**Background**

A rental firm lends cleaning machines to solar farms and to farmers with large roofs. It needs a tracked solar panel cleaning robot that runs on a battery, is steered by radio and washes with rotating brushes and water. Each unit meets a new operator every week. It is knocked about in vans and repaired between hires in a small depot.

**Goals**

- Clean a strip at least 1 m wide at about 15 m/min, forwards and backwards. Travel at 35 m/min or more.
- Climb wet glass at 25 degrees while the hose pulls with 80 N, and hold there without power.
- Run for 2.5 h on one 24 V battery, which is changed without tools.
- Show the operator the glass ahead, both ways, from at least 700 mm above it, also in the dark.
- Stop if the radio link fails. Stop at an edge at any speed, with both axles still on the glass.
- Come apart without tools for transport. Two people may lift one piece of up to 50 kg; the others weigh at most 20 kg.
- Let the depot change a track with hand tools.

**Constraints**

- At most 1.6 m long and 1.45 m wide, without the hose and its connection.
- Framed panels of 1.0 by 1.7 m, rated for 5,400 Pa of uniform load. Frames and clamps stand up to 8 mm above the glass.
- IP65. Water at 2 to 8 bar from a 13 to 15 mm garden hose with a quick coupling.
- Any one tie-down point holds 1,650 N.
- 150 robots a year, at a direct cost below €9,000 each. Tooling for the whole product stays below €20,000.
- The maker has sheet metal, machining, welding and painting shops, and buys castings, mouldings, extrusions, rubber goods, electronics and standard drives.

**Design reasoning**

## What the slope, the hose and the hirer ask

I budget 80 kg. The finished robot may reach 84 kg, so I work the loads at 84 kg, or 824 N.

- **Climb:** 824 × sin 25° = 348 N, plus 80 N from the hose and about 37 N of rolling drag (5%), makes 465 N.
- **Grip:** (348 + 80) / (824 × cos 25°) = 0.57. The pads need that friction on wet glass.
- **Panel:** on one panel of 1.7 m² the robot averages 485 Pa.
- **Hose:** it pulls at the coupling, 0.83 m from the robot's centre, so the moment there is 66 N m.

## A chassis that sheds its brushes

| Question | Chosen | Rejected, and why |
|---|---|---|
| Brushes | One at each end | One brush: on every second pass the tracks would follow it over clean glass |
| Brush motor | Behind the brush, with a shaft and belt to its end | In line: a 244 mm motor makes the robot 1,484 mm wide with the same brush. A shorter brush would fit, but the motor would still hang outside, where it gets knocked. Inside the core: a 63 mm motor does not enter the 50 mm bore |
| Track motors | Crosswise, tail to tail | Lengthwise: each needs a right-angle gearbox |
| Frame | Bolted folded sheet | Welded: a bent side plate would scrap the frame |
| Hose entry | Arm that swivels about the centre | Fixed at one end: the robot reverses over its hose |

The brushes are 1,200 mm long, so passes 1 m apart overlap by 200 mm. The two hoods take some 240 mm each of the length, which leaves room for tracks with axles 610 mm apart. The battery sits opposite the track motors to balance them.

## Tracks: pull, hold and quick belt changes

Each track is a bought polyurethane timing belt, 100 mm wide and 1,700 mm long, with a V guide. Hollow rubber pads 18 mm thick are bonded to it. Five rollers a side spread the load between the end wheels.

The motor gives 0.64 N m at 3,000 rpm. Through 36:1 at 90% that is 20.7 N m and 83 rpm. With 480 mm of belt to a turn, the speed is 40 m/min. At the pitch radius of 76.4 mm, two drives pull 542 N against the 465 N needed. Spring-applied brakes of 1.5 N m hold 2 × 1.5 × 36 / 0.0764 = 1,410 N when power fails.

A coupling rated at 80 N m carries the 50 N m peak to a 20 mm stainless shaft in two sealed ball bearings. The hub key is 32 mm long because the hub is aluminium: 5,000 N on 26 × 2.5 mm is 77 MPa.

Both idlers ride on one rod in slots, which give 26 mm back and 4 mm forward. The belt guide clears the rims at 20.4 mm, so a belt is changed with the wheels in place.

## Brushes that hook on

Two hooks on each brush module slide over pins on the chassis, and spring plungers lock them. Height screws bear 62 mm from the pivot and the brush lies 193 mm from it, so a 1 mm turn moves the brush 3.1 mm.

A 24 V motor with a 9:1 gearbox gives 4.4 N m at 350 rpm, or 52 N at the bristle tips. The belt is 1:1. At the other end a ball bearing may slide 2.5 mm either way as the plastic core changes length.

## Water from a hose that goes round

The arm is a 35 × 35 × 2 mm aluminium tube. Just outside its root saddle, 80 N × 683 mm / 2,750 mm³ = 20 MPa. It turns on a stainless spindle that carries water up to it and also supports the camera mast. A filter, a valve and 10 mm tubes feed eight nozzles per brush. Sixteen nozzles at 0.35 l/min use 5.6 l/min at 3 bar.

## Power and cables

The battery holds 35 Ah. I estimate a mean of 13 A while cleaning, which gives 2.7 h. One sealed box holds the board, and every cable leaves it through a gland. The motors have lever-locked metal plugs, so modules part by hand. Losing the radio link opens the stop relays, cuts the drives and drops the brakes.

## Making 150 a year

The tooling limit rules out casting dies and large moulds. Flat blanks change by drawing, and bar parts need only jigs. Drive and idler wheels are one part, so 600 a year share a hob and a set-up.

| Pieces | Material | Process | What it asks of the shape |
|---|---|---|---|
| Side plates, tray, bridge, brush frames | Aluminium 5052-H32, 2 to 6 mm | Laser, fold, anodise | Mostly inside radii equal to the thickness; press-in nuts |
| Covers, hoods, hatch | Aluminium 5052-H32 | Laser, fold or roll, powder coat | Open corners |
| Hooks, lashing brackets, arm saddle | Stainless 304 sheet | Laser, fold | Flat patterns |
| Shafts, most axles, spindle | Stainless 303 | Turn; mill keyways | Steps along one axis |
| Hubs, housings, blocks | Aluminium 6061-T6 | Turn or mill, anodise | Seats cut in one set-up where possible |
| Arm, mast | Aluminium 6063-T6 tube | Saw, drill | Straight lengths |
| Carrying bars | Aluminium 6063-T6 | Bend soft, age, thread the ends | Wide bends |
| Track wheels | Acetal | Turn, hob | Teeth run right through |
| Road rollers, feet | Acetal | Turn | Straight bores |
| Belt cases | Acetal plate | Mill | Open at both faces |
| Track pads | Chloroprene rubber | Extrude, cut | Constant section |
| Flaps, skirts | EPDM sheet | Cut | Flat strips |

Motors, bearings, belts, brushes, battery, cameras and fittings are bought.

## Building it and taking it apart

The side plates, cross members and motor channel come first, then drives, idlers, roller carriers and belts. The tray is equipped on the bench and set in on four tapered feet; a fifth peg lets it seat one way only. Brush modules hook on, plugs and tubes are joined, and the cover, arm and mast follow.

For a battery change, the hatch opens by 180 degrees, the plug and strap are undone, and the 5.6 kg battery lifts out by its handle.

## Check against the brief

| Target | Verdict |
|---|---|
| Strip 1 m, both ways | Met: 1,200 mm brushes at both ends |
| Clean at 15 m/min, travel at 35 | Travel met: the drives reach 40 m/min, to be held to 35 for the edge stop. Washing result to be tested |
| 25 degrees with 80 N | Pull met with the brushes off or turning opposite ways: 542 against 465 N. Both brushes dragging downhill at full load would add 104 N and ask for 569 N, more than the rated torque gives, so the controller must always turn them opposite ways. With one brush past an edge the other still adds up to 52 N, so a climb at 517 N has to be tested. Grip of 0.57 to be tested, and of (348 + 80 + 52) / 747 = 0.64 for that climb |
| Hold without power | Brakes met: 1,410 against 348 + 80 = 428 N. Grip to be tested. On slopes a safety line from above must back up the pads. That is missed: where it hooks on, clear of brushes and hose, has to be worked out |
| 2.5 h at 24 V | To be tested; 2.7 h estimated with a new battery. It needs 13 × 2.5 = 32.5 Ah, so a larger battery or an age limit has to be settled |
| Battery change without tools | Met: hatch, screw-ring plug and strap buckle open by hand |
| View from 700 mm, also in the dark | Met: camera lenses at about 820 mm, facing both ways, with lights. The operator's screen and transmitter are bought separately |
| Stop on radio loss | To be tested |
| Stop at an edge | Missed at full speed: the leading wheels pass the edge. At cleaning speed about 55 mm is estimated, with sensors 140 mm ahead of the axles; to be tested. Sensors must be added at the hood fronts, about 420 mm ahead, to slow it to cleaning speed, as a stop from 40 m/min may take 55 × (40 / 15)² = 391 mm. Slowing takes 336 mm of that, but only 280 mm lie between the two sets, so the controller must hold travel to 35 m/min, which needs 55 × (35 / 15)² − 55 = 244 mm; to be tested downhill on wet glass. The present ones stay for the final stop, so that the brush still reaches the edge, and with the front ones unplugged the tracks must keep to cleaning speed. Their brackets, their plugs at the brush modules and their inputs on the board have to be worked out |
| Apart without tools, 50 and 20 kg | Parting by hand met; the mast and the arm under it need a key, so they stay on the centre module. Estimates are 38 kg for the chassis and 16 kg for the centre module with its mast. Of 84 kg that leaves 30 kg for two like brush modules and the cover, so under 15 kg a module; all to be weighed, with the arm on |
| Track change | Met with hand tools, after the idler flange and outer roller plate come off |
| 1.6 × 1.45 m | Met: 1,450 × 1,304 mm. The sensors to be added at the hood fronts have 150 mm of length to share |
| Panel load | To be tested on glass: 485 Pa averaged over a panel, but 6,750 Pa under the tracks |
| 8 mm frames and clamps | Met: the lowest rigid edge, on the idler flange, is 17 mm up |
| IP65 | To be tested |
| Water supply | Coupling fits; fittings are rated at 10 bar. Pressure test to be done. At 2 bar a nozzle gives at most 0.35 × √(2 / 3) = 0.29 l/min; washing with that to be tested |
| Tie-down 1,650 N | To be tested: the lashing brackets are of 6 mm sheet, as 5 mm would take about 190 MPa, which is close to yield. I estimate 190 × (5 / 6)² = 132 MPa, against 205 / 1.5 = 137 MPa allowed. With 4% to spare on an estimate, the bar beside the eye must be widened or its stress worked out in full. Their M8 screws reach 13.4 mm into the tie bars and 11.4 mm into the roller axles |
| Cost and tooling | Not costed, so both limits stay open until parts, labour and tooling are priced. Folded sheet, bar stock and the shared wheel serve them |

These weak spots stay open:

- Under the tracks the pressure is 824 / (2 × 0.1 × 0.61) = 6,750 Pa, and higher under the pad ribs. That is above the panel's uniform rating, so the panel's bending under two tracks has to be worked out and its maker asked for a local limit; it also needs a trial on glass. If a panel fails, the tracks must be wider.
- Gaps wider than the joints between panels need a bridge, whose span and seat on the frames have to be worked out. On the level the robot tips into one of about 300 mm, half the distance between the axles, and downhill into a narrower one. The edge stop must halt it at every such gap left unbridged, as it has no room to find out how wide the gap is.
- The hose arm clears the ends and sides but not the hood corners, where the hose drags over the hood. They lie √(692² + 617²) = 927 mm out and the arm reaches 833 mm, so a longer arm or a smooth corner guard has to be worked out.
- The mass may pass my 80 kg budget by 4 kg.

The model that follows lacks the sensors at the hood fronts, a place to hook on the safety line, the bridge for wide gaps and the remedy at the hood corners. Its release waits for them; only wider tracks depend on the trial.

design.py (build123d, millimetres) builds the pieces and their assembly, and ends with product, the parts list, where each made piece names the folder of its shop programs. Part 1 of 4:

FILE: design.py
"""Tracked solar panel cleaning robot: track chassis, centre module with hose arm and camera mast, cover, two brush modules."""
from functools import cache
from math import acos, atan2, cos, degrees, hypot, radians, sin, tan

from build123d import *


X, Y, Z = Vector(1, 0, 0), Vector(0, 1, 0), Vector(0, 0, 1)
UP, DOWN = (Align.CENTER, Align.CENTER, Align.MIN), (Align.CENTER, Align.CENTER, Align.MAX)
BOTH = (-1, 1)


def spot(point, way, x=None):
    """A place whose z axis points along way."""
    return Location(Plane(point, x_dir=x if x is not None else (X if abs(way.X) < 0.5 else Y), z_dir=way))


def raised(spots, by):
    return [s * Pos(0, 0, by) for s in spots]


def behind(spots, depth):
    """The same places seen from the other side of a wall."""
    return [s * Pos(0, 0, -depth) * Rot(180, 0, 0) for s in spots]


def on(face, points):
    return [face * Pos(u, v, 0) for u, v in points]


def bolt_circle(d, count=4, start=45):
    return [(d / 2 * cos(radians(start + 360 * k / count)), d / 2 * sin(radians(start + 360 * k / count))) for k in range(count)]


def corners(u, v):
    return [(a * u, b * v) for a in BOTH for b in BOTH]


FLAT, UPRIGHT = Location(), Location(Plane.XZ)

# Threads: ISO coarse pitches, ISO 273 clearance holes, holes for self-clinching nuts, ISO 228 pipe threads (diameter, pitch)
PITCH = {3: 0.5, 4: 0.7, 5: 0.8, 6: 1, 8: 1.25}
CLEAR = {3: 3.4, 4: 4.5, 5: 5.5, 6: 6.6, 8: 9}
CLINCH_HOLE = {4: 5.4, 5: 6.4, 6: 8.7}
G18, G14, G12 = (9.728, 0.907), (13.157, 1.337), (20.955, 1.814)
SMA = (6.35, 0.706)
LEAD_IN = 0.5

# Tracks: T10-1700 belts (ISO 17396) with a K13 V guide, on wheels of 48 teeth with the close (SE) gap
AXLE_X, TRACK_Y, TRACK_W = 305, 335, 100
TOOTH_PITCH, TOOTH_H, TOOTH_ROOT, TOOTH_TIP, BELT_BACK = 10, 2.5, 5.3, 3.5, 2.5
GUIDE_W, GUIDE_H, GUIDE_ANGLE = 13, 6.5, 38
WHEEL_TEETH, WHEEL_D, WHEEL_W, WHEEL_DISH, WHEEL_WEB, WHEEL_BORE = 48, 151, 96, 126, 12, 54
GAP_W, GAP_DEPTH = 6, 2.6
HOB_MODULE, HOB_ANGLE = 3, 20  # the tip of this hob gives the gap's 50 degree flanks, without the radii at the rim
WHEEL_BOLTS = bolt_circle(70)
PADS, PADS_ON_WHEEL, PAD_T = 22, 3, 18
PAD_BLOCKS, PAD_L, PAD_SEAM = 3, 23, 0.4  # each pad is three like blocks that close up on the straight and fan out round the wheels
PAD_CELLS, PAD_CELL_R, PAD_CELL_DEPTHS, PAD_SIPE_W, PAD_SIPE_H = 3, 3.2, (4.9, 11.5), 2, 1.6
BELT_R = WHEEL_D / 2 + BELT_BACK
AXLE_Z = BELT_R + PAD_T
WHEEL_OUT = [(WHEEL_D, WHEEL_W)]  # turned pieces are steps of (diameter, length)
WHEEL_IN = [(WHEEL_DISH, (WHEEL_W - WHEEL_WEB) / 2), (WHEEL_BORE, WHEEL_WEB), (WHEEL_DISH, (WHEEL_W - WHEEL_WEB) / 2)]
WHEEL_GROOVE = (137, WHEEL_W / 2, GUIDE_W + 1)  # a groove is (diameter, middle, width)
IDLER_FLANGE_OUT, IDLER_FLANGE_IN = [(WHEEL_DISH - 2, 45), (158, 3)], [(WHEEL_BORE, 4), (94, 14), (106, 14), (116, 16)]

# Road rollers and their carrier
ROLLER_D, ROLLER_L, ROLLER_PITCH = 52, 102, 94
ROLLER_Z = PAD_T + BELT_BACK + TOOTH_H + ROLLER_D / 2
ROLLERS = [(k * ROLLER_PITCH, ROLLER_Z) for k in range(-2, 3)]
ROLLER_OUT, ROLLER_IN, ROLLER_GROOVE = [(ROLLER_D, ROLLER_L)], [(14, ROLLER_L)], (43, ROLLER_L / 2, 12)  # the guide runs 4 deep, with 0.4 a side
CARRIER_GAP, CARRIER_T = 103, 4
CARRIER_IN, CARRIER_OUT = TRACK_Y - CARRIER_GAP / 2, TRACK_Y + CARRIER_GAP / 2
ROLLER_PLATE = [(228, 19, 3), (228, 48, 10), (204, 146, 14), (172, 146, 14), (160, 104, 10), (132, 72, 10)]  # one half
ROLLER_PLATE_HOLES = [(k * ROLLER_PITCH / 2, ROLLER_Z) for k in (-3, -1, 1, 3)]
ROLLER_PLATE_END_HOLE = (216, 56)
EAR_TIES, LOW_TIES = [(s * 2 * ROLLER_PITCH, 128) for s in BOTH], [(s * 162, 80) for s in BOTH]
ROLLER_AXLE, TIE_BAR, AXLE_TAP, TIE_TAP = [(13.9, CARRIER_GAP)], [(16, CARRIER_GAP)], 15, 20
BAR_D, BAR_SPAN, BAR_REACH, BAR_R, BAR_Z, BAR_TAP = 22, 290, 98, 44, 122, 20
LASH_T, LASH_W, LASH_KNEE, LASH_RISE, LASH_ANGLE, LASH_BEND_R = 6, 58, 19.5, 17, 45, 6.5
LASH_FEET, LASH_SPAN = [ROLLERS[0], ROLLERS[-1]], EAR_TIES[0][1] - ROLLER_Z  # its tip is screwed through a spacer to the end roller's axle
LASH_SPACER_OUT, LASH_SPACER_IN = [(18, LASH_RISE)], [(8.5, LASH_RISE)]
LASH_WINDOW_AT, LASH_WINDOW, LASH_EYE = 28, (32, 30, 2.5), [(53, -19, 3), (69, 0, 5), (53, 19, 3)]
LASH_PULL = 1650  # twice the robot's weight on one eye: 132 MPa in its cross bar

# Chassis
SIDE_Y, SIDE_T, SIDE_LOW, SIDE_TOP, SIDE_FLANGE = 255, 4, 37, 156, 34
INSIDE_Y = SIDE_Y - SIDE_T
HORN_ROOT, HORN_TIP, HORN_TOP, HORN_LOW, HORN_FLANGE, SILL_X = 340, 472, 108, 55, 100, 170
SIDE_WINDOWS, SIDE_WINDOW = [(k * 92, AXLE_Z) for k in (-1, 0, 1)], (74, 56, 10)
CROSS_X, CROSS_T, CROSS_TOP, CROSS_LEDGE, CROSS_LEDGE_Y, CROSS_LIP = (-225, 253), 3, 129, 48, 215, 18
CROSS_WINDOWS, CROSS_WINDOW = [(k * 150, 83) for k in (-1, 0, 1)], (122, 52, 10)
TAB_L, TAB_HOLE = 30, 18
CROSS_BOLT_Z = (AXLE_Z - 16, AXLE_Z + 16)
CROSS_BOLTS = [[(x - s * TAB_HOLE, z) for z in CROSS_BOLT_Z] for s, x in zip(BOTH, CROSS_X)]
LEDGE_HOLE, FOOT_Y, LATCH_Y, PEG_Y = 25, 185, -145, 120
CHANNEL_W, CHANNEL_T, CHANNEL_TOP, CHANNEL_LOW, CHANNEL_TAB = 100, 2, 142, 52, 24
CHANNEL_BOLTS = [(s * 64, z) for s in BOTH for z in (66, 116)]
CHANNEL_WINDOW = (44, 150, 5)
POSTS = corners(264, 233)
POST_H, TIE_SLOTS_X, TIE_SLOT, TIE_BRIDGE = 45, (145, 215, 312), (9, 5, 5), 6
CARRIER_SPACER_L = CARRIER_IN - CARRIER_T - SIDE_Y
CARRIER_SPACER_OUT, CARRIER_SPACER_IN = [(22, CARRIER_SPACER_L)], [(8.5, CARRIER_SPACER_L)]

# Track drive and idler: 6004 bearings, DIN 472 circlips, DIN 6885 keys
BEARING_BORE, BEARING_MID, BEARING_D, BEARING_W = 20, 27, 42, 12
BEARING_SEAT, HOUSING_SEAT = BEARING_D - 0.02, BEARING_D - 0.005  # N7 in the idler, where the outer ring turns; K7 in the housing, where the shaft has the tight fit
CLIP_D, CLIP_T, CLIP_GROOVE = 44.5, 1.75, 1.85
GEARBOX_Y, GEARBOX_PILOT, GEARBOX_BOLTS = 210, 50, bolt_circle(70)
TRACK_MOTOR = [(72, 35), (76, 108), (80, 62)]  # brake, motor, gearbox
TRACK_SOCKET = spot((68, 0, -172), Z)
ADAPTER_OUT, ADAPTER_IN = [(82, INSIDE_Y - GEARBOX_Y)], [(GEARBOX_PILOT, INSIDE_Y - GEARBOX_Y)]
HOUSING_SPIGOT, HOUSING_FLANGE = 8, 8
HOUSING_OUT = [(GEARBOX_PILOT - 0.05, HOUSING_SPIGOT), (86, HOUSING_FLANGE), (54, 47.5)]
HOUSING_IN = [(44, 19), (HOUSING_SEAT, 41), (36, 3.5)]
DRIVE_BEARING_Y, IDLER_BEARING_Y = 271, 317
HOUSING_GROOVE = (CLIP_D, DRIVE_BEARING_Y - SIDE_Y + HOUSING_SPIGOT - CLIP_GROOVE / 2, CLIP_GROOVE)
DRIVE_SHAFT_Y, DRIVE_SHAFT = 246, [(19.98, 22), (26, 3), (20.01, 3 * BEARING_W), (19.98, 47.5)]
DRIVE_KEY, HUB_KEY = (6, 20, 3.5), (6, 32, 3.5)
DRIVE_KEYS = [(DRIVE_KEY, 11.5), (HUB_KEY, 90.5)]
TRACK_COUPLING_Y, TRACK_COUPLING = 217, (40, 50)  # 1 clear of each shaft's shoulder, against a stack of 0.4 either way
COUPLING_SCREWS = [spot((-TRACK_COUPLING[0] / 2, 0, z), -X) for z in (7, TRACK_COUPLING[1] - 7)]  # opposite the keys
SIGHT_THREAD, SIGHT = (16, 1.5), spot((-ADAPTER_OUT[0][0] / 2, 0, TRACK_COUPLING_Y - GEARBOX_Y + COUPLING_SCREWS[0].position.Z), -X)  # the gap is seen and the motor's hub locked through this hole, from below
SPACER_OUT, SPACER_IN = [(26, BEARING_W)], [(20.2, BEARING_W)]
DRIVE_HUB_Y, DRIVE_HUB_OUT, DRIVE_HUB_IN, HUB_KEYWAY = 319, [(84, 10), (WHEEL_BORE - 0.1, 26)], [(20, 36)], 12.8
IDLER_HUB_Y, IDLER_HUB_OUT, IDLER_HUB_IN = 314, [(84, 15), (WHEEL_BORE - 0.1, 29)], [(36, 3), (BEARING_SEAT, 41)]
IDLER_GROOVE = (CLIP_D, IDLER_BEARING_Y - IDLER_HUB_Y + 3 * BEARING_W + CLIP_GROOVE / 2, CLIP_GROOVE)
WHEEL_WASHER_D, WHEEL_WASHER_T, LOCK_WASHER = 44, 3, (13.5, 8.7, 2)
ROD_D, ROD_END = 24, 97.5
IDLER_ROD = [(19.98, ROD_END), (ROD_D, 2 * SIDE_Y), (19.98, ROD_END)]
TENSIONER_OUT, TENSIONER_IN = [(64, 16), (26, IDLER_BEARING_Y - SIDE_Y - 16)], [(20.1, IDLER_BEARING_Y - SIDE_Y)]  # the two sides may be set 1 apart
TENSIONER_BOLT, SLACKEN, TIGHTEN = 23, 26, 4  # the belt's guide passes over both rims once the idler is 20.4 back
TAKE_UP, TAKE_UP_X = SLACKEN + TIGHTEN, AXLE_X - (SLACKEN - TIGHTEN) / 2
JACK_BLOCK, JACK_L = (18, 48, 20), 60

# Centre module
TRAY_X, TRAY_Y, TRAY_T, TRAY_WALL = (-220, 248), 212, 2, 62
TRAY_Z = SIDE_LOW + CROSS_T
FLOOR_Z = TRAY_Z + TRAY_T
TRAY_WINDOW, TRAY_SIDE_WINDOWS, TRAY_END_WINDOWS = (26, 56, 6), (-180, -115, -35, 35, 130, 200), (-160, -80, 0, 80, 160)
TRAY_FEET = [(x - s * LEDGE_HOLE, b * FOOT_Y) for s, x in zip(BOTH, CROSS_X) for b in BOTH]
TRAY_LATCHES = [(x - s * LEDGE_HOLE, s * LATCH_Y) for s, x in zip(BOTH, CROSS_X)]
TRAY_DRAINS, TRAY_DRAIN = [(25, 0), (25, -135), (25, 135)], (80, 100, 12)
FOOT_OUT, FOOT_IN = [(14, 5), (14, 9, 8)], [(5, 14)]
TRAY_PEG = (CROSS_X[1] - LEDGE_HOLE, PEG_Y)  # a fifth foot stands on the right ledge, so that the tray seats one way only
TRAY_KNOB = [(12, 9), (30, 10)]
STEM_H = 130  # brings the tray's knobs up where a hand gets round them
BRIDGE_T, BRIDGE_TOP, BRIDGE_KNEE, BRIDGE_LOW = 6, 215, 150, 72
BRIDGE_X, BRIDGE_Y, BRIDGE_LEG_X, BRIDGE_GRIP = 45, 120, 100, (28, 96, 8)
BRIDGE_BOLTS = [spot((a * 76, b * TRAY_Y, 88), Y * b) for a in BOTH for b in BOTH]
BATTERY, BATTERY_X = (132, 186, 160), 178
BATTERY_POLES, POLE_D, POLE_H, LUG_T = [(-48, -70), (-48, 70)], 16, 5, 1.2  # plus, minus
BATTERY_LUGS = [spot((*pole, BATTERY[2] + POLE_H), Z, way) for pole, way in zip(BATTERY_POLES, (Y, -X))]  # the lead leaves along x
BATTERY_HANDLE, BATTERY_HANDLE_X, BATTERY_HANDLE_BAR = (14, 124, 40), -10, 9
BOOT_D, BOOT_BORE, BOOT_GRIP, BOOT_H, BOOT_WALL, BOOT_TUNNEL = 20, 15.6, 4.5, 11, 2, (17, 10)
POWER_SOCKET, POWER_NECK, POWER_RING, POWER_BACK, POWER_PLUG_L = spot((80, -30, 229), Y), (24, 1.5), (29, 1.5), 22, 66
POWER_BRACKET, POWER_BRACKET_SCREWS = (24, 36, 34), [(35, -40), (35, -56)]  # its inner end, its width at the socket, its depth
STRAP_X, STRAP_W, STRAP_T = 191, 25, 1.5
STOP_L, STOP_LEG, STOP_HOLES = 44, 26, [(-16, -12), (-16, 12)]
BATTERY_STOPS = [Pos(BATTERY_X - BATTERY[0] / 2 - 0.5, 0, FLOOR_Z), *(Pos(142, s * (BATTERY[1] / 2 + 0.5), FLOOR_Z) * Rot(0, 0, -90 * s) for s in BOTH)]
SWITCH_Y, SWITCH_D, SWITCH_H, SWITCH_NECK, SWITCH_NECK_L, SWITCH_STROKE = -93, 44, 32, 20, 28, 6
SWITCH_SCREWS, SWITCH_POLES = [(-17, 0), (17, 0)], [(0, -11), (0, 11)]
RECEIVER, RECEIVER_Y, RECEIVER_SCREWS = (80, 64, 30), 80, [(-28, 0), (28, 0)]
RECEIVER_JACK = spot((-RECEIVER[0] / 2 - 8, -20, RECEIVER[2] / 2), -X)
WHIP_AT, WHIP_L, WHIP_FOOT = Pos(-278, 143, 158), 100, (18, 16)  # the receiver's aerial stands outside the cover, under the sweep of the hose arm
WHIP_BRACKET_W, WHIP_STUDS = 30, [spot((TRAY_X[0], WHIP_AT.position.Y + s * 8, 93), X) for s in BOTH]

# Switching box
BOX, BOX_X, BOX_WALL, LID_H, GLAND_Z = (180, 255, 108), -120, 3, 20, 94
BOX_BOSSES, BOX_BOSS_H, LID_SCREWS = corners(50, 106), 18, corners(80, 117)
BOX_AT = Pos(BOX_X, 0, FLOOR_Z)
GLANDS = {  # thread, place on the box
    "near track": (16, spot((-54, -BOX[1] / 2, GLAND_Z), -Y)), "left brush": (16, spot((-4, -BOX[1] / 2, GLAND_Z), -Y)),
    "right brush": (16, spot((54, -BOX[1] / 2, GLAND_Z), -Y)), "far track": (16, spot((-54, BOX[1] / 2, GLAND_Z), Y)),
    "minus": (12, spot((BOX[0] / 2, -78, GLAND_Z), X)), "plus": (12, spot((BOX[0] / 2, -42, GLAND_Z), X)),
    "near sensors": (12, spot((25, -BOX[1] / 2, GLAND_Z), -Y)), "far sensors": (12, spot((25, BOX[1] / 2, GLAND_Z), Y)),
    "receiver": (12, spot((-4, BOX[1] / 2, GLAND_Z), Y)), "mast": (12, spot((BOX[0] / 2, 61, GLAND_Z), X)), "valve": (12, spot((BOX[0] / 2, 88, GLAND_Z), X)),
}
BASE_PLATE, BOARD, BOARD_STANDOFF = (164, 228, 2), (160, 200, 1.6), 10
BOARD_HOLES = [(-75, -94), (-28, -86), (25, -77), (75, -94), (-75, 0), (2, 12), (75, 0), (-75, 94), (11, 78), (75, 75)]
MOTOR_ROW, SOCKET_PEG = 82, (5.3, -8.5)  # the motor sockets lie in line with their glands

# Water: swivel, filter, valve and hose arm
SPINDLE = [(54, 37), (39.95, 66.3), (17.8, 45)]
SPINDLE_BOLTS, WATER_BORE, WATER_PORT, PORT_MOUTH, PIPE_TAP = bolt_circle(42), 11.8, 8, 9.5, 12
CABLE_WAY, CABLE_WAY_D, CABLE_SLOT = (14, 0), 7, (16, 8, 4)
BUSH_D, BUSH_L, BUSH_FLANGE_D, BUSH_FLANGE = 44, 10, 52, 2
BUSH_BORE, BUSH_PRESS = 40.16, 0.08  # pressed in, it runs with 0.13 of play
HUB_D, HUB_H, HUB_LUG = 60, 62, 135  # the lug runs on into the arm as a tongue
HUB_Z = BRIDGE_TOP + SPINDLE[0][1] + BUSH_FLANGE
CAP_Z, CAP_D, CAP_T, CAP_SCREWS = BRIDGE_TOP + SPINDLE[0][1] + SPINDLE[1][1], 58, 3, bolt_circle(31, start=90)[:3]
ARM_Z, ARM_HEADING, ARM_ROOT, ARM_TIP, ARM_W, ARM_WALL, ARM_R = 292, 242, 40, 760, 35, 2, 2
PORT_Z = ARM_Z - HUB_Z
SPINDLE_PORTS = [spot((0, s * SPINDLE[1][0] / 2, ARM_Z - BRIDGE_TOP), Y * s) for s in BOTH]
HUB_IN = [(BUSH_D, BUSH_L + 0.5), (40.4, HUB_H - 2 * BUSH_L - 1), (BUSH_D, BUSH_L + 0.5)]
SEAL_BORE, SEAL_CORD, SEAL_OFFSET = 39.5, 2, 9
HUB_GROOVES = [(43.1, PORT_Z - SEAL_OFFSET, 2.7), (45, PORT_Z, 10), (43.1, PORT_Z + SEAL_OFFSET, 2.7)]
PIPE_D, PIPE_BORE, PIPE_ENTRY, PIPE_SOCKET = 14, 9, 15.5, 16
PIPE_SEAL, PIPE_SEAL_AT = (11.5, 1.5), 5
SADDLE_T, SADDLE_END, SADDLE_RAKE = 2, 150, 28
SADDLE_SCREWS, SADDLE_TAP, SADDLE_BOLTS = [(x, s * 8.5) for x in (66, 112) for s in BOTH], 9, [(54, -10.5), (100, -10.5)]
ARM_PLUG_W, ARM_PLUG_L, ARM_PLUG_R, ARM_PLUG_TAP = 30.8, 52, 3, 10
ARM_TIP_SCREW = (ARM_TIP - ARM_PLUG_L / 2, -8.5)  # below the waterway
ARM_PLUG_SCREWS = [spot((s * ARM_PLUG_W / 2, ARM_TIP_SCREW[1], ARM_PLUG_L / 2), X * s) for s in BOTH]
PIPE_L = ARM_TIP - ARM_PLUG_L - HUB_LUG + 2 * PIPE_ENTRY
PIPE_SPIGOT = (PIPE_D - 0.08, PIPE_SOCKET + 2)
PIPE_OUT, PIPE_GROOVES = [PIPE_SPIGOT, (PIPE_D, PIPE_L - 2 * PIPE_SPIGOT[1]), PIPE_SPIGOT], [(11.7, z, 2.1) for z in (PIPE_SEAL_AT, PIPE_L - PIPE_SEAL_AT)]
SOCKET_MOUTH = PIPE_D + 2
FILTER_L, VALVE_L, OUTLET_DROPS, OUTLET_REACH = 65, 45, (15, 35), 30
TUBE_D, TUBE_BORE = 10, 7
TUBE_ROOM = 1  # a spray line's tubes end short of their sockets' floors, and grow there when wet or warm

# Cover
COVER_T, WING_X, WING_IN, WING_OUT, WING_SKIRT, SKIRT_ANGLE = 1.5, 345, 185, 388, 46, 45
WING_Z = SIDE_TOP + POST_H + COVER_T
ROOF_X, ROOF_Y, ROOF_Z, FLANK_FOOT_X = 170, 122, 253, 247
NOSE_X, NOSE_Y, NOSE_Z, NOSE_LIP = 256, 110, 209, 29
NOSE_ANGLE, NOSE_L = degrees(atan2(ROOF_Z - NOSE_Z, NOSE_X - ROOF_X)), hypot(ROOF_Z - NOSE_Z, NOSE_X - ROOF_X)
FLANK_ANGLE, FLANK_L = degrees(atan2(ROOF_Z - COVER_T - WING_Z, WING_IN - ROOF_Y)), hypot(ROOF_Z - COVER_T - WING_Z, WING_IN - ROOF_Y)
FLANK = Pos(0, -WING_IN, WING_Z) * Rot(0, 0, 90) * Rot(0, -FLANK_ANGLE, 0)  # x runs up the near cover's slope
CREASE = degrees(atan2(FLANK_L, FLANK_FOOT_X - ROOF_X))
GUSSETS = {s: FLANK * Pos(FLANK_L / 2, -s * (ROOF_X + FLANK_FOOT_X) / 2, -COVER_T) * Rot(0, 0, -s * CREASE) for s in BOTH}
GUSSET_TAB, GUSSET_SCREWS = (17, -32, 36), [(-9, -24), (-9, -8)]
COVER_LIP, STUD_Y, STUD_X = 26, 111.5, (-139, 60)
ROOF_STUDS = [(x, s * STUD_Y) for x in STUD_X for s in BOTH] + [(-STUD_X[0], -STUD_Y)]
HATCH_X, HATCH_Y, HATCH_GAP, HATCH_OPEN, FINGER_HOLE = 36, 99.5, 1, 180, (152, -84)
HINGE_AT, HINGE_L, HINGE_LEAF, HINGE_R, HINGE_T = Pos(127, HATCH_Y + HATCH_GAP / 2, ROOF_Z), 40, 20, 4.5, 4
HINGE_SCREWS = [(-12, 11.5), (12, 11.5)]
PIVOT_SLOT, BUTTON_HOLE_D = (100, 68), 30  # the slot opens into the hatch: with that open and the arm swung over it, the cover lifts past the arm and comes off to the left
COVER_HANDLE, COVER_HANDLE_Y = (136, 46, 18, 18), 230  # span, height to the grip's middle, diameter, bend radius

# Mast and head
MAST_D, MAST_WALL, MAST_BOLT_Z = 22, 2, 345
HEAD_Z, HEAD_BLOCK, HEAD_SOCKET, HEAD_BOLT_Z = 740, (40, 80, 30), 24, 12
MAST_Z = CAP_Z + CAP_T
MAST_L = HEAD_Z + HEAD_SOCKET - MAST_Z
MAST_HOLES = (MAST_BOLT_Z - MAST_Z, HEAD_Z + HEAD_BOLT_Z - MAST_Z)
HEAD_T, HEAD_SCREWS, LAMP_BRACKET_SCREWS = 2, [(-11, 15), (11, 15)], [(0, -26), (0, 26)]
HEAD_CHEEK = [(20, 2, 3), (20, 45, 10), (58, 84, 6), (74, 118, 6), (64, 126, 6)]  # one half
CAMERA, CAMERA_AT, CAMERA_SCREWS = (50, 80, 44), Pos(68, 0, 98) * Rot(0, 35, 0), [(-14, -11), (-14, 11)]
AERIAL_AT, CAMERA_LEAD = spot((-CAMERA[0] / 2, 26, 10), -X, Z), spot((-CAMERA[0] / 2, 0, 0), -X)
VISOR_T, VISOR_X, VISOR_TOP, VISOR_DEPTH = 1.5, (-27, 52), 25, 47
LAMP, LAMP_AT, LAMP_EAR = (38, 160, 28), Pos(62, 0, -22) * Rot(0, 15, 0), 34
JUNCTION, JUNCTION_Z, JUNCTION_SCREWS = (56, 44, 92), 76, [(0, -30), (0, 30)]
JUNCTION_GLANDS = [spot((s * 14, 0, b * JUNCTION[2] / 2), Z * b) for b in BOTH for s in BOTH] + [spot((JUNCTION[0] / 2, -10, -26), X)]
JUNCTION_SPARE = spot((JUNCTION[0] / 2, -10, 26), X)  # a blanked gland
JUNCTION_WALL, JUNCTION_LID, JUNCTION_LID_SCREWS, TERMINALS, TERMINALS_Z = 2.5, 11, corners(22, 40), (40, 36, 14), 12
JUNCTION_GLAND_L, JUNCTION_AT = 14, Pos(0, -HEAD_BLOCK[1] / 2 - HEAD_T - JUNCTION[1] / 2, JUNCTION_Z)

# Brush module, as it stands at the right end
BRUSH_D, BRUSH_L, BRUSH_X, CORE_D, CORE_BORE = 170, 1200, 588, 60, 50
BRUSH_Z = BRUSH_D / 2
TUFT_ROWS, TUFT_LEAD, TUFT_TWIST, TUFT_W = 14, 20, 4, 8  # set on one helix, so that five or six pass each spot in a turn; each tuft is one solid
TUFTS, TUFT_CLEAR = 830, 16  # none stands nearer than this to a screw
MODULE_Y = 617
WALL_X, WALL_T, WALL_LOW, WALL_KNEE, WALL_LEAN, WALL_SLANT, WALL_LIP, WALL_TOE, TOE_ANGLE = 485, 2, 48, 146, 24, 61, 24, 26, 45
HOOD_T, HOOD_SLOPE, HOOD_TOP, HOOD_BEND, HOOD_R, HOOD_FRONT = 1.5, 15, 150, 51, 65, 90
WALL = spot((WALL_X, 0, 0), -X, Z)
SLANT = WALL * Pos(WALL_KNEE, 0, 0) * Rot(0, WALL_LEAN, 0)
LIP = SLANT * Pos(WALL_SLANT, 0, 0) * Rot(0, 90 + HOOD_SLOPE - WALL_LEAN, 0)
TOE = WALL * Pos(WALL_LOW, 0, 0) * Rot(0, 0, 180) * Rot(0, TOE_ANGLE, 0)
HOOD = LIP * Pos(0, 0, HOOD_T)
FRONT = HOOD * Pos(HOOD_TOP, 0, 0) * Rot(0, HOOD_BEND, 0)
HOOD_HANDLE, HOOD_HANDLE_AT, HOOD_SLOT, HANDLE_TAB = (300, 42, 24, 26), 70, (42, 262, 8), (84, 17)
HANDLE_SCREWS = [(HOOD_HANDLE_AT, s * HOOD_HANDLE[0] / 2) for s in BOTH]
FLAP_T, FLAP, STRIP_T, STRIP = 2, (56, 167), 2, (56, 87)
FLAP_SCREWS = [(72, k * 295) for k in range(-2, 3)]
SKIRT, SKIRT_STRIP, SKIRT_SCREWS = (6, 50), (6, 24), [(15, k * 290) for k in range(-2, 3)]
END_T, END_FLANGE, END_HOLE = 3, 25, 16
END_WALL_Z, END_SLANT_AT, END_HOOD_AT = (70, 124), 32, 104
END_REAR_FLANGE, END_SLANT_FLANGE, END_TOP_FLANGE = (58, 136), (14, 46), (36, 114)
END_LOBE, END_SPARE_HOLES = [(497, 44, 3), (616, 40, 34), (646, 84, 24)], [(515, 165), (506, 114), (519, 98)]
HOOK_T, HOOK_Y, HOOK_LOW, HOOK_TOP, HOOK_NOSE, HOOK_FOOT, HOOK_SHELF = 3, 264.6, 54, 126, 378, 24, (440, 476, 37)
HOOK_BOLTS = [(z, 278) for z in (64, 108)]
PIVOT, PLUNGER_R, REST, REST_Y, LIFT, DIP = (395, 75), 40, (457, 92), 243, 8, 3
PLUNGER_ANGLE, RAMP_W, RAMP_L, RAMP_ANGLE = 38, 18, 15, 25  # the plunger stands above the jaw, and a ramp on the hook pushes it back
PLUNGER = (PIVOT[0] + PLUNGER_R * cos(radians(PLUNGER_ANGLE)), PIVOT[1] + PLUNGER_R * sin(radians(PLUNGER_ANGLE)))
PLUNGER_THREAD, PLUNGER_THREAD_L, PLUNGER_PIN, PLUNGER_STROKE = (10, 1), 9.5, 6, 6
PLUNGER_NUT, NUT_POCKET = (16, 5), 19.5  # ISO 4035, 18.5 over its corners; it lies 1 below the wear plate's face
WEAR_T, LIMITER_D = 6, 14
PIVOT_PIN_OUT = [(18, 4.5), (25, 6.5)]
PIVOT_PIN_IN, REST_PIN = [(8, sum(run for _, run in PIVOT_PIN_OUT))], [(16, 26)]
HEIGHT_KNOB = [(12, 4), (30, 9)]  # low, so that fingers have 28 or more under the transfer shaft
HEIGHT_SCREW_L, HEIGHT_TURNS = 35, (-3, 8)  # turned further back, the screw stands free and the plunger bears the module
NOZZLE_PITCH, NOZZLE_AT, TEE_H, TEE_L, TEE_SOCKET, FEED_Y, FEED_REACH = 156, 33, 11, 44, 15, -156, 26
TUBE_ENTRY = TEE_SOCKET - TUBE_ROOM
NOZZLE_Y = [(k - 3.5) * NOZZLE_PITCH for k in range(8)]
TEE_THREAD_L, NOZZLE_NUT, NOZZLE_PLAY, NOZZLE_JET = 14, 4, 0.5, 13
NOZZLE_FAN, NOZZLE_DEFLECTION = 140, 55  # the fans overlap at the tufts, run 30 deep through them and meet the glass ahead of the skirt
SENSOR_X, SENSOR_Y, SENSOR_Z, SENSOR_THREAD, SENSOR_TOP = 445, 400, 42, (18, 1), 50  # one ahead and outboard of each track's ends
SENSOR_ARM_T, SENSOR_ARM_W, SENSOR_BOLTS, SENSOR_TIE_Y = 4, 44, [(-13, 71), (13, 71)], 315
SPLITTER, SPLITTER_Y, SPLITTER_SCREWS = (50, 32, 18), 235, [(-14, 0), (14, 0)]  # joins a side's two sensors to one M12 plug
SPLITTER_INLET, SPLITTER_LEADS = spot((-SPLITTER[0] / 2 - 10, -8, 0), -X), [spot((e * SPLITTER[0] / 2, -e * 8, 0), X * e) for e in BOTH]

# Brush drive: HTD 500-5M-15 belt (ISO 13050) on two pulleys of 30 teeth
BELT_CENTRES, CASE_ANGLE = 175, 36
SHAFT_X, SHAFT_Z = BRUSH_X - BELT_CENTRES * cos(radians(CASE_ANGLE)), BRUSH_Z + BELT_CENTRES * sin(radians(CASE_ANGLE))
BRUSH_MOTOR, BRUSH_MOTOR_Y, BRUSH_PILOT, BRUSH_MOTOR_BOLTS = [(60, 38), (63, 112), (58, 6), (62, 88)], 122, 32, bolt_circle(48)
BRUSH_SOCKET = spot((44, 0, -224), X)
BRACKET_T, BRACKET_R, BRACKET_FOOT, BRACKET_BOLT_Z = 3, 32, (72, 138), (86, 124)
BRACKETS_Y = (-BRUSH_MOTOR_Y - BRACKET_T, BRUSH_MOTOR_Y)
BRUSH_COUPLING_Y, BRUSH_COUPLING = 128, (32, 47)
TRANSFER_Y, TRANSFER_SHAFT = 153, [(14.98, 23), (16, 421), (14.98, 73)]
BRUSH_KEY = (5, 16, 3)
TRANSFER_KEYS = [(BRUSH_KEY, 11), (BRUSH_KEY, 505)]
LONG_AXLE_Y, LONG_AXLE, LONG_AXLE_KEY_AT, CROSS_BOLT_Y = 553, [(19.95, 59), (14.98, 58)], 105, 588
AXLE_HOLE, AXLE_PILOT, AXLE_FLANGE, AXLE_FLOAT = 16, END_T - 0.05, 9, 2.5  # the idle bearing slides on its seat; 40 K move the core by 0.6
SHORT_AXLE_OUT = [(AXLE_HOLE - 0.2, AXLE_PILOT), (70, AXLE_FLANGE), (26, 26.5), (19.97, BEARING_W + 2 * AXLE_FLOAT)]
SHORT_AXLE_IN = [(8.5, sum(run for _, run in SHORT_AXLE_OUT))]
PLUG_FLANGE, PLUG_SCREW_Y = 2, 593
DRIVE_PLUG_OUT, DRIVE_PLUG_IN = [(CORE_D, PLUG_FLANGE), (CORE_BORE - 0.2, 48)], [(20, 50)]
IDLE_SEAT = BEARING_D - 0.025  # N7, for a ring that turns under load; in aluminium it stays tight to 65 C
IDLE_PLUG_OUT, IDLE_PLUG_IN = [(CORE_D, PLUG_FLANGE), (CORE_BORE - 0.2, 42)], [(30, 16), (36, 10), (IDLE_SEAT, 18)]
IDLE_GROOVE = (CLIP_D, sum(run for _, run in IDLE_PLUG_IN[:2]) + BEARING_W + CLIP_GROOVE / 2, CLIP_GROOVE)
UNIT_SPAN, UNIT_BASE, UNIT_SET_SCREW = 53, 6.5, 16  # two-bolt flange unit KFL002
PULLEY_Y, PULLEY_D, PULLEY_TEETH, PULLEY_HUB, PULLEY_W, BRUSH_BELT_W = 641, 46.6, 30, (32, 9), 17, 15
CASE_R, CASE_WALL, CASE_H, CASE_HOLE, CASE_PLATE_T, CASE_LID_T = 45, 9, 55, 5, 3, 1.5
CASE_BOLT_R = CASE_R - CASE_WALL / 2
CASE_BOLTS, CASE_STAY = [(BELT_CENTRES + CASE_BOLT_R, 0), (12, -CASE_BOLT_R), (12, CASE_BOLT_R)], (75, 0)
CASE_ON_END = UPRIGHT * Pos(BRUSH_X, BRUSH_Z, 0) * Rot(0, 0, 180 - CASE_ANGLE)
PLUG_W, PLUG_INSERT, PLUG_ENTRY, PLUG_L = 27, 21, 8, 62  # Han 3A housings


# Features that many pieces share; each works on the part that is being built

def outline(points, face=FLAT):
    """A sketch through (u, v) or (u, v, corner radius)."""
    with BuildSketch(Plane(face)) as sketch:
        Polygon(*[p[:2] for p in points], align=None)
        for u, v, radius in (p for p in points if len(p) == 3):
            fillet(sketch.vertices().sort_by_distance((u, v, 0))[0], radius)
    return sketch.sketch


def oblong(u0, u1, v0, v1, *radius):
    return [(u0, v0, *radius), (u1, v0, *radius), (u1, v1, *radius), (u0, v1, *radius)]


def symmetric(half):
    return half + [(-p[0], *p[1:]) for p in reversed(half)]


def sheet(face, points, t):
    """Sheet of thickness t that lies behind the face."""
    extrude(outline(points, face), amount=t, dir=-Plane(face).z_dir)


def flange(face, a, b, angle, t, leg, relief=0, radius=None):
    """Folds a leg from the edge a-b (the sheet lies to its left), away from the face if the angle is positive.
    leg is its length, or its outline from the middle of the sharp corner. Gives the leg's face."""
    r, width = radius or t, hypot(b[0] - a[0], b[1] - a[1])
    edge = face * Pos((a[0] + b[0]) / 2, (a[1] + b[1]) / 2, 0) * Rot(0, 0, degrees(atan2(b[1] - a[1], b[0] - a[0])) - 90)
    centre = -r - t if angle > 0 else r
    setback = abs(centre * tan(radians(angle / 2)))
    with Locations(edge * Pos(0, 0, -t / 2)):
        Box(2 * setback, width + 2 * relief, t, mode=Mode.SUBTRACT)
    if relief:
        with Locations(*[edge * Pos(0, s * (width + relief) / 2, -t / 2) for s in BOTH]):
            Box(2 * setback + t, relief, t, mode=Mode.SUBTRACT)
    root = outline(oblong(0, t, -width / 2, width / 2), edge * Pos(-setback, 0, 0) * Rot(0, 90, 0))
    revolve(root, Axis((edge * Pos(-setback, 0, centre)).position, Plane(edge).y_dir * angle), abs(angle))
    if not isinstance(leg, list):
        leg = [(leg, -width / 2, 3), (leg, width / 2, 3)]
    folded = edge * Rot(0, angle, 0)
    sheet(folded, [(setback, -width / 2), *leg, (setback, width / 2)], t)
    return folded


def holes(spots, d, depth):
    with Locations(*spots):
        Cylinder(d / 2, depth, align=DOWN, mode=Mode.SUBTRACT)


def tap_drill(d, pitch):
    return round(d - pitch + 0.001, 1)


def tapped(spots, d, depth, pitch=None):
    """Blind threads, drilled three pitches deeper."""
    pitch = pitch or PITCH[d]
    holes(spots, d, depth)
    holes(spots, tap_drill(d, pitch), depth + 3 * pitch)


def bosses(spots, d, height):
    with Locations(*spots):
        Cylinder(d / 2, height, align=UP)


def rounded(face, w, h, r):
    with BuildSketch(Plane(face)) as sketch:
        if 2 * r < min(w, h):
            RectangleRounded(w, h, r)
        else:
            SlotOverall(max(w, h), min(w, h), rotation=0 if w > h else 90)
    return sketch.sketch


def windows(spots, size, depth):
    for face in spots:
        extrude(rounded(face, *size), amount=-depth, mode=Mode.SUBTRACT)


def block(size, r, face=FLAT):
    extrude(rounded(face, size[0], size[1], r), amount=size[2])


def hexagon(flats, z0, z1):
    with BuildSketch(Plane.XY.offset(z0)) as sketch:
        RegularPolygon(flats / 2, 6, major_radius=False)
    extrude(sketch.sketch, amount=z1 - z0)


def length(steps):
    return sum(step[1] for step in steps)


def contour(steps, inside=False, edge=LEAD_IN):
    """(radius, z) along steps of (diameter, length), with a lead-in on each edge that stands out; a third size is what the step tapers to."""
    points, z, way = [], 0, 1 if inside else -1
    for k, (d, run, *taper) in enumerate(steps):
        if taper:
            points.append((taper[0] / 2, z := z + run))
            continue
        first, last = (edge and (not 0 <= n < len(steps) or way * (steps[n][0] - d) > 2.2 * edge) for n in (k - 1, k + 1))
        points += [(d / 2 + way * edge, z), (d / 2, z + edge)] if first else [(d / 2, z)]
        z += run
        points += [(d / 2, z - edge), (d / 2 + way * edge, z)] if last else [(d / 2, z)]
    return points


def turned(outside, inside=None, start=0, edge=LEAD_IN):
    """A round piece along z."""
    bore = contour(inside, True, edge) if inside else [(0, 0), (0, length(outside))]
    revolve(outline([(r, z + start) for r, z in contour(outside, edge=edge) + bore[::-1]], UPRIGHT), Axis.Z)


def groove(d, middle, width):
    revolve(outline(oblong(0, d / 2, middle - width / 2, middle + width / 2), UPRIGHT), Axis.Z, mode=Mode.SUBTRACT)


def guide_taper(depth):
    return depth * tan(radians(GUIDE_ANGLE / 2))


def guide_groove(d, middle, width, to_d):
    floor = width / 2 - guide_taper((to_d - d) / 2)
    revolve(outline([(d / 2, middle - floor), (to_d / 2, middle - width / 2), (to_d / 2, middle + width / 2), (d / 2, middle + floor)], UPRIGHT), Axis.Z, mode=Mode.SUBTRACT)


def key_seat(shaft_d, key, z):
    """The floor of a keyway on the +x side of a shaft."""
    return spot((shaft_d / 2 - key[2], 0, z), X, Z)


def keyways(shaft_d, keys):
    for key, z in keys:
        windows(raised([key_seat(shaft_d, key, z)], key[0]), (key[1], key[0], key[0]), key[0])


def keyed_bore(shaft_d, key, z0, z1):
    holes([Pos(0, 0, z1)], shaft_d, z1 - z0)
    with Locations((0, 0, z0)):
        Box(shaft_d / 2 + key[0] - key[2] + 0.3, key[0], z1 - z0, align=(Align.MIN, Align.CENTER, Align.MIN), mode=Mode.SUBTRACT)


def side_view(place, *radius):
    return (place.position.X, place.position.Z, *radius)

# Chassis

@cache
def make_side_plate_near():
    root, slope = Vector(HORN_ROOT, SIDE_TOP), Vector(HORN_TIP - HORN_ROOT, HORN_TOP - SIDE_TOP).normalized()
    high, low = root + slope * 9, root + slope * HORN_FLANGE
    with BuildPart() as plate:
        sheet(UPRIGHT, symmetric([(HORN_ROOT + 10, SIDE_LOW, 20), (HORN_TIP, HORN_LOW, 14), (HORN_TIP, HORN_TOP, 14), (HORN_ROOT, SIDE_TOP)]), SIDE_T)
        windows(on(UPRIGHT, [(s * (HORN_ROOT - 1), SIDE_TOP) for s in BOTH]), (10, 24, 3), SIDE_T)
        flange(UPRIGHT, (HORN_ROOT - 6, SIDE_TOP), (6 - HORN_ROOT, SIDE_TOP), 90, SIDE_T, SIDE_FLANGE)
        flange(UPRIGHT, (low.X, low.Y), (high.X, high.Y), 90, SIDE_T, SIDE_FLANGE, relief=6)
        flange(UPRIGHT, (-high.X, high.Y), (-low.X, low.Y), 90, SIDE_T, SIDE_FLANGE, relief=6)
        flange(UPRIGHT, (-SILL_X, SIDE_LOW), (SILL_X, SIDE_LOW), 90, SIDE_T, SIDE_FLANGE - 8, relief=6)
        windows(on(UPRIGHT, SIDE_WINDOWS), SIDE_WINDOW, SIDE_T)
        drive = UPRIGHT * Pos(-AXLE_X, AXLE_Z, 0)
        holes([drive], GEARBOX_PILOT + 0.3, SIDE_T)
        holes(on(drive, GEARBOX_BOLTS) + on(UPRIGHT * Pos(-AXLE_X, 0, 0), CHANNEL_BOLTS) + on(UPRIGHT, sum(CROSS_BOLTS, [])), CLEAR[6], SIDE_T)
        take_up = UPRIGHT * Pos(TAKE_UP_X, AXLE_Z, 0)
        windows([take_up], (ROD_D + 0.3 + TAKE_UP, ROD_D + 0.3, ROD_D), SIDE_T)
        windows(on(take_up, [(0, s * TENSIONER_BOLT) for s in BOTH]), (CLEAR[6] + TAKE_UP, CLEAR[6], CLEAR[6]), SIDE_T)
        holes(on(UPRIGHT, EAR_TIES + LOW_TIES + symmetric([PIVOT, REST])), 8.4, SIDE_T)
        holes(on(UPRIGHT, symmetric([PLUNGER])), PLUNGER_THREAD[0], SIDE_T)
        holes(on(UPRIGHT, symmetric([(SENSOR_X + x, z) for x, z in SENSOR_BOLTS])), CLEAR[6], SIDE_T)
        holes(on(Pos(0, SIDE_Y - SPLITTER_Y, SIDE_TOP), SPLITTER_SCREWS), CLEAR[4], SIDE_T)
        windows([Pos(s * x, SIDE_FLANGE - TIE_BRIDGE - TIE_SLOT[1] / 2, SIDE_TOP) for s in BOTH for x in TIE_SLOTS_X], TIE_SLOT, SIDE_T)  # for cable ties
        holes([Pos(x, SIDE_Y + y, SIDE_TOP) for x, y in POSTS if y < 0], CLINCH_HOLE[6], SIDE_T)
    return plate.part


def other_hand(piece):
    with BuildPart() as twin:
        add(piece)
        mirror(about=Plane.XZ, mode=Mode.REPLACE)
    return twin.part


def make_side_plate_far():
    return other_hand(make_side_plate_near())


def make_cross_member():
    web, half = spot((0, 0, 0), X, Y), INSIDE_Y - 2 * CROSS_T
    low, high = CROSS_BOLT_Z[0] - 14, CROSS_BOLT_Z[1] + 11
    with BuildPart() as member:
        sheet(web, oblong(-half, half, SIDE_LOW + 2 * CROSS_T, CROSS_TOP), CROSS_T)
        flange(web, (-CROSS_LEDGE_Y, SIDE_LOW), (CROSS_LEDGE_Y, SIDE_LOW), 90, CROSS_T, CROSS_LEDGE)
        flange(web, (half, CROSS_TOP), (-half, CROSS_TOP), -90, CROSS_T, CROSS_LIP)
        flange(web, (INSIDE_Y, low), (INSIDE_Y, high), 90, CROSS_T, TAB_L)
        flange(web, (-INSIDE_Y, high), (-INSIDE_Y, low), 90, CROSS_T, TAB_L)
        windows(on(web, CROSS_WINDOWS), CROSS_WINDOW, CROSS_T)
        holes([spot((-TAB_HOLE, s * INSIDE_Y, z), Y * s) for s in BOTH for z in CROSS_BOLT_Z], CLINCH_HOLE[6], CROSS_T)
        holes([Pos(-LEDGE_HOLE, s * FOOT_Y, TRAY_Z) for s in BOTH], FOOT_OUT[0][0] + 1, CROSS_T)
        holes([Pos(-LEDGE_HOLE, LATCH_Y, TRAY_Z)], CLINCH_HOLE[6], CROSS_T)
        holes([Pos(-LEDGE_HOLE, PEG_Y, TRAY_Z)], CLEAR[5], CROSS_T)
    return member.part


def make_motor_channel():
    top, half, drop = Pos(0, 0, CHANNEL_TOP), INSIDE_Y - 2 * CHANNEL_T, CHANNEL_TOP - CHANNEL_LOW
    with BuildPart() as channel:
        sheet(top, oblong(-CHANNEL_W / 2, CHANNEL_W / 2, -half, half), CHANNEL_T)
        for s in BOTH:
            wall = flange(top, (s * CHANNEL_W / 2, -s * half), (s * CHANNEL_W / 2, s * half), 90, CHANNEL_T, [(drop, -half), (drop, half)])
            flange(wall, (14, -half - CHANNEL_T), (drop, -half - CHANNEL_T), -90, CHANNEL_T, CHANNEL_TAB)
            flange(wall, (drop, half + CHANNEL_T), (14, half + CHANNEL_T), -90, CHANNEL_T, CHANNEL_TAB)
        windows(on(top, [(0, s * (CHANNEL_WINDOW[1] / 2 + 6)) for s in BOTH]), CHANNEL_WINDOW, CHANNEL_T)
        holes([spot((x, s * INSIDE_Y, z), Y * s) for s in BOTH for x, z in CHANNEL_BOLTS], CLINCH_HOLE[6], CHANNEL_T)
    return channel.part


def make_motor_adapter():
    with BuildPart() as adapter:
        turned(ADAPTER_OUT, ADAPTER_IN)
        holes(on(Pos(0, 0, length(ADAPTER_OUT)), GEARBOX_BOLTS), CLEAR[6], length(ADAPTER_OUT))
        holes([SIGHT], SIGHT_THREAD[0], ADAPTER_OUT[0][0] / 2)
    return adapter.part


def make_bearing_housing():
    with BuildPart() as housing:
        turned(HOUSING_OUT, HOUSING_IN)
        groove(*HOUSING_GROOVE)
        holes(on(Pos(0, 0, HOUSING_SPIGOT + HOUSING_FLANGE), GEARBOX_BOLTS), CLEAR[6], HOUSING_FLANGE)
    return housing.part


def make_drive_shaft():
    with BuildPart() as shaft:
        turned(DRIVE_SHAFT)
        tapped([Pos(0, 0, length(DRIVE_SHAFT))], 8, AXLE_TAP + 1)
        keyways(BEARING_BORE, DRIVE_KEYS)
    return shaft.part


def make_bearing_spacer():
    with BuildPart() as spacer:
        turned(SPACER_OUT, SPACER_IN)
    return spacer.part


def make_drive_hub():
    with BuildPart() as hub:
        turned(DRIVE_HUB_OUT, DRIVE_HUB_IN)
        keyed_bore(BEARING_BORE, DRIVE_KEY, 0, length(DRIVE_HUB_OUT))
        holes(behind(on(FLAT, WHEEL_BOLTS), 0), 5, DRIVE_HUB_OUT[0][1])
    return hub.part


def make_idler_hub():
    with BuildPart() as hub:
        turned(IDLER_HUB_OUT, IDLER_HUB_IN)
        groove(*IDLER_GROOVE)
        holes(behind(on(FLAT, WHEEL_BOLTS), 0), 5, IDLER_HUB_OUT[0][1])
    return hub.part


def involute(r):
    """How far a hobbed flank has turned at radius r."""
    pressure = acos(HOB_MODULE * WHEEL_TEETH / 2 * cos(radians(HOB_ANGLE)) / r)
    return tan(pressure) - pressure


def gap_flank(r, side):
    """The point at radius r on a flank of the tooth gap on +x."""
    angle = GAP_W / WHEEL_D + involute(r) - involute(WHEEL_D / 2)
    return (r * cos(angle), side * r * sin(angle))


@cache
def make_track_wheel():
    tip = WHEEL_D / 2
    with BuildSketch() as gap:
        with BuildLine():
            right, left = [ThreePointArc(*[gap_flank(r, s) for r in (tip - GAP_DEPTH, tip - GAP_DEPTH / 2, tip + 0.3)]) for s in BOTH]
            Line(right @ 0, left @ 0)
            Line(right @ 1, left @ 1)
        make_face()
    with BuildPart() as wheel:
        turned(WHEEL_OUT, WHEEL_IN)
        guide_groove(*WHEEL_GROOVE, WHEEL_D)
        holes(on(Pos(0, 0, WHEEL_W), WHEEL_BOLTS), CLEAR[5], WHEEL_W)
        with BuildSketch():
            with PolarLocations(0, WHEEL_TEETH):
                add(gap.sketch)
        extrude(amount=WHEEL_W, dir=Z, mode=Mode.SUBTRACT)
    return wheel.part


def make_idler_flange():
    with BuildPart() as dish:
        turned(IDLER_FLANGE_OUT, IDLER_FLANGE_IN)
        holes(behind(on(FLAT, WHEEL_BOLTS), 0), CLEAR[5], IDLER_FLANGE_IN[0][1])
    return dish.part


def make_wheel_washer():
    with BuildPart() as washer:
        Cylinder(WHEEL_WASHER_D / 2, WHEEL_WASHER_T, align=UP)
        Hole(8.4 / 2)
    return washer.part


def tapped_bar(steps, depth):
    with BuildPart() as bar:
        turned(steps)
        tapped([Rot(180, 0, 0), Pos(0, 0, length(steps))], 8, depth)
    return bar.part


def make_idler_rod():
    return tapped_bar(IDLER_ROD, AXLE_TAP + 1)


def make_roller_axle():
    return tapped_bar(ROLLER_AXLE, AXLE_TAP)


def make_tie_bar():
    return tapped_bar(TIE_BAR, TIE_TAP)


def make_tensioner():
    with BuildPart() as tensioner:
        turned(TENSIONER_OUT, TENSIONER_IN)
        holes(behind(on(FLAT, [(s * TENSIONER_BOLT, 0) for s in BOTH]), 0), 6, TENSIONER_OUT[0][1])
    return tensioner.part


def make_jack_block():
    with BuildPart() as jack:
        block(JACK_BLOCK, 3)
        holes([Pos(0, z - AXLE_Z, JACK_BLOCK[2]) for z in CROSS_BOLT_Z], CLEAR[6], JACK_BLOCK[2])
        holes([spot((JACK_BLOCK[0] / 2, 0, JACK_BLOCK[2] / 2), X)], 8, JACK_BLOCK[0])
    return jack.part


def make_road_roller():
    with BuildPart() as roller:
        turned(ROLLER_OUT, ROLLER_IN)
        guide_groove(*ROLLER_GROOVE, ROLLER_D)
    return roller.part


def make_carrier_spacer():
    with BuildPart() as spacer:
        turned(CARRIER_SPACER_OUT, CARRIER_SPACER_IN)
    return spacer.part


def make_outer_roller_plate():
    with BuildPart() as plate:
        sheet(FLAT, symmetric(ROLLER_PLATE), CARRIER_T)
        holes(on(FLAT, ROLLERS + EAR_TIES + LOW_TIES), 8.4, CARRIER_T)
        holes(on(FLAT, ROLLER_PLATE_HOLES), 9, CARRIER_T)
        holes(on(FLAT, symmetric([ROLLER_PLATE_END_HOLE])), 6, CARRIER_T)
    return plate.part


def make_inner_roller_plate():
    ear = BAR_SPAN / 2 - 16  # its wider ears take the carrying bar
    with BuildPart() as plate:
        sheet(FLAT, symmetric(ROLLER_PLATE[:3] + [(ear, ROLLER_PLATE[2][1], 14), (ear, ROLLER_PLATE[-1][1], 10)]), CARRIER_T)
        holes(on(FLAT, ROLLERS + EAR_TIES + LOW_TIES + symmetric([(BAR_SPAN / 2, BAR_Z)])), 8.4, CARRIER_T)
    return plate.part


def bow(span, height, d, radius, thread, depth):
    """A round bow that stands on z = 0, tapped in both feet."""
    with BuildPart() as handle:
        with BuildLine(Plane.XZ):
            FilletPolyline((-span / 2, 0), (-span / 2, height), (span / 2, height), (span / 2, 0), radius=radius)
        with BuildSketch():
            with Locations((-span / 2, 0)):
                Circle(d / 2)
        sweep()
        tapped(behind(on(FLAT, symmetric([(span / 2, 0)])), 0), thread, depth)
    return handle.part


def make_carrying_bar():
    return bow(BAR_SPAN, BAR_REACH, BAR_D, BAR_R, 8, BAR_TAP)


def make_lashing_bracket():
    half, slope = LASH_W / 2, LASH_RISE / sin(radians(LASH_ANGLE))
    foot, front = LASH_SPAN - LASH_KNEE - LASH_RISE / tan(radians(LASH_ANGLE)), Pos(0, 0, LASH_RISE)
    with BuildPart() as bracket:
        sheet(FLAT, [(-14, -9, 8), (12, -half), (LASH_KNEE, -half), (LASH_KNEE, half), (12, half), (-14, 9, 8)], LASH_T)
        ramp = flange(FLAT, (LASH_KNEE, -half), (LASH_KNEE, half), -LASH_ANGLE, LASH_T, [(slope, -half), (slope, half)], radius=LASH_BEND_R)
        flange(ramp, (slope, -half), (slope, half), LASH_ANGLE, LASH_T, [(24, -half, 8), (foot + 11, -7, 8), (foot + 11, 7, 8), (24, half, 8)], radius=LASH_BEND_R)
        windows(on(front, [(LASH_WINDOW_AT, 0)]), LASH_WINDOW, LASH_RISE + LASH_T)
        extrude(outline(LASH_EYE, front), amount=-LASH_T, dir=Z, mode=Mode.SUBTRACT)
        holes([FLAT, *on(front, [(LASH_SPAN, 0)])], 8.4, LASH_T)
    return bracket.part


def make_lashing_spacer():
    with BuildPart() as spacer:
        turned(LASH_SPACER_OUT, LASH_SPACER_IN)
    return spacer.part


def make_wear_plate():
    with BuildPart() as plate:
        sheet(FLAT, [(HOOK_NOSE, 48, 8), (HORN_TIP, HORN_LOW, 14), (HORN_TIP, HORN_TOP, 14), (HOOK_NOSE, 132, 8)], WEAR_T)
        for point, d in ((PIVOT, LIMITER_D - 0.09), (PLUNGER, NUT_POCKET), (REST, 14.4)):
            holes(on(FLAT, [point]), d, WEAR_T)
        holes(on(Pos(SENSOR_X, 0, 0), SENSOR_BOLTS), 12, WEAR_T)
    return plate.part


def make_pivot_pin():
    with BuildPart() as pin:
        turned(PIVOT_PIN_OUT, PIVOT_PIN_IN)
    return pin.part


def make_rest_pin():
    with BuildPart() as pin:
        turned(REST_PIN)
        tapped([Rot(180, 0, 0)], 8, AXLE_TAP)
    return pin.part


def make_sensor_bracket():
    top, half, reach = Pos(0, 0, SENSOR_Z), SENSOR_ARM_W / 2, SENSOR_Y - INSIDE_Y
    with BuildPart() as bracket:
        sheet(top, symmetric([(half, 0), (half, 24), (15, reach + 16, 12)]), SENSOR_ARM_T)
        flange(top, (-half, 0), (half, 0), -90, SENSOR_ARM_T, SENSOR_BOLTS[0][1] + 10 - SENSOR_Z)
        holes([spot((x, 0, z), Y) for x, z in SENSOR_BOLTS], CLEAR[6], SENSOR_ARM_T)
        holes(on(top, [(0, reach)]), SENSOR_THREAD[0] + 0.4, SENSOR_ARM_T)
        windows(on(top * Rot(0, 0, 90), [(SENSOR_TIE_Y - INSIDE_Y, s * (TIE_BRIDGE + TIE_SLOT[1]) / 2) for s in BOTH]), TIE_SLOT, SENSOR_ARM_T)
    return bracket.part


def make_grip_pad():
    def row(count, depth):
        return [((k - (count - 1) / 2) * PAD_L / PAD_CELLS, depth) for k in range(count)]

    with BuildPart() as pad:
        with BuildSketch():
            Rectangle(PAD_L, PAD_T, align=(Align.CENTER, Align.MIN))
            with Locations(*row(PAD_CELLS, PAD_CELL_DEPTHS[0]), *row(PAD_CELLS + 1, PAD_CELL_DEPTHS[1])):
                RegularPolygon(PAD_CELL_R, 6, rotation=30, mode=Mode.SUBTRACT)
            with Locations(*row(PAD_CELLS, PAD_T)):
                Rectangle(PAD_SIPE_W, 2 * PAD_SIPE_H, mode=Mode.SUBTRACT)
        extrude(amount=TRACK_W / 2, both=True)
    return pad.part


# Centre module

def make_tray():
    floor, (x0, x1), gap = Pos(0, 0, TRAY_T), (TRAY_X[0] + TRAY_T, TRAY_X[1] - TRAY_T), 2 * TRAY_T
    y = TRAY_Y - TRAY_T
    with BuildPart() as tray:
        sheet(floor, oblong(x0, x1, -y, y), TRAY_T)
        with Locations(*on(floor, oblong(x0, x1, -y, y))):
            Box(2 * gap, 2 * gap, TRAY_T, align=DOWN, mode=Mode.SUBTRACT)
        for a, b in (((x0 + gap, -y), (x1 - gap, -y)), ((x1, gap - y), (x1, y - gap)), ((x1 - gap, y), (x0 + gap, y)), ((x0, y - gap), (x0, gap - y))):
            flange(floor, a, b, -90, TRAY_T, TRAY_WALL - TRAY_T)
        windows([spot((x, s * TRAY_Y, TRAY_WALL / 2), Y * s, Z) for s in BOTH for x in TRAY_SIDE_WINDOWS], TRAY_WINDOW, TRAY_T)
        windows([spot((x, v, TRAY_WALL / 2), X * s, Z) for s, x in zip(BOTH, TRAY_X) for v in TRAY_END_WINDOWS], TRAY_WINDOW, TRAY_T)
        windows(on(floor, TRAY_DRAINS), TRAY_DRAIN, TRAY_T)
        windows(on(floor, [(STRAP_X, s * (BATTERY[1] / 2 + 2)) for s in BOTH]), (STRAP_W + 5, 4, 2), TRAY_T)
        holes([Pos(0, 0, -TRAY_Z) * s for s in BRIDGE_BOLTS] + on(floor, TRAY_LATCHES), CLEAR[6], TRAY_T)
        stops = [Pos(0, 0, -TRAY_Z) * s for stop in BATTERY_STOPS for s in on(stop, STOP_HOLES)]
        holes(on(floor, TRAY_FEET) + on(floor * Pos(BOX_X, 0, 0), BOX_BOSSES), CLEAR[5], TRAY_T)
        holes(stops, CLINCH_HOLE[5], TRAY_T)
        holes(on(floor, [TRAY_PEG]), FOOT_OUT[0][0] + 2, TRAY_T)
        holes([Pos(0, 0, -TRAY_Z) * s for s in raised(WHIP_STUDS, TRAY_T)], 4, TRAY_T)
    return tray.part


def make_tray_foot():
    with BuildPart() as foot:
        turned(FOOT_OUT, FOOT_IN)
    return foot.part
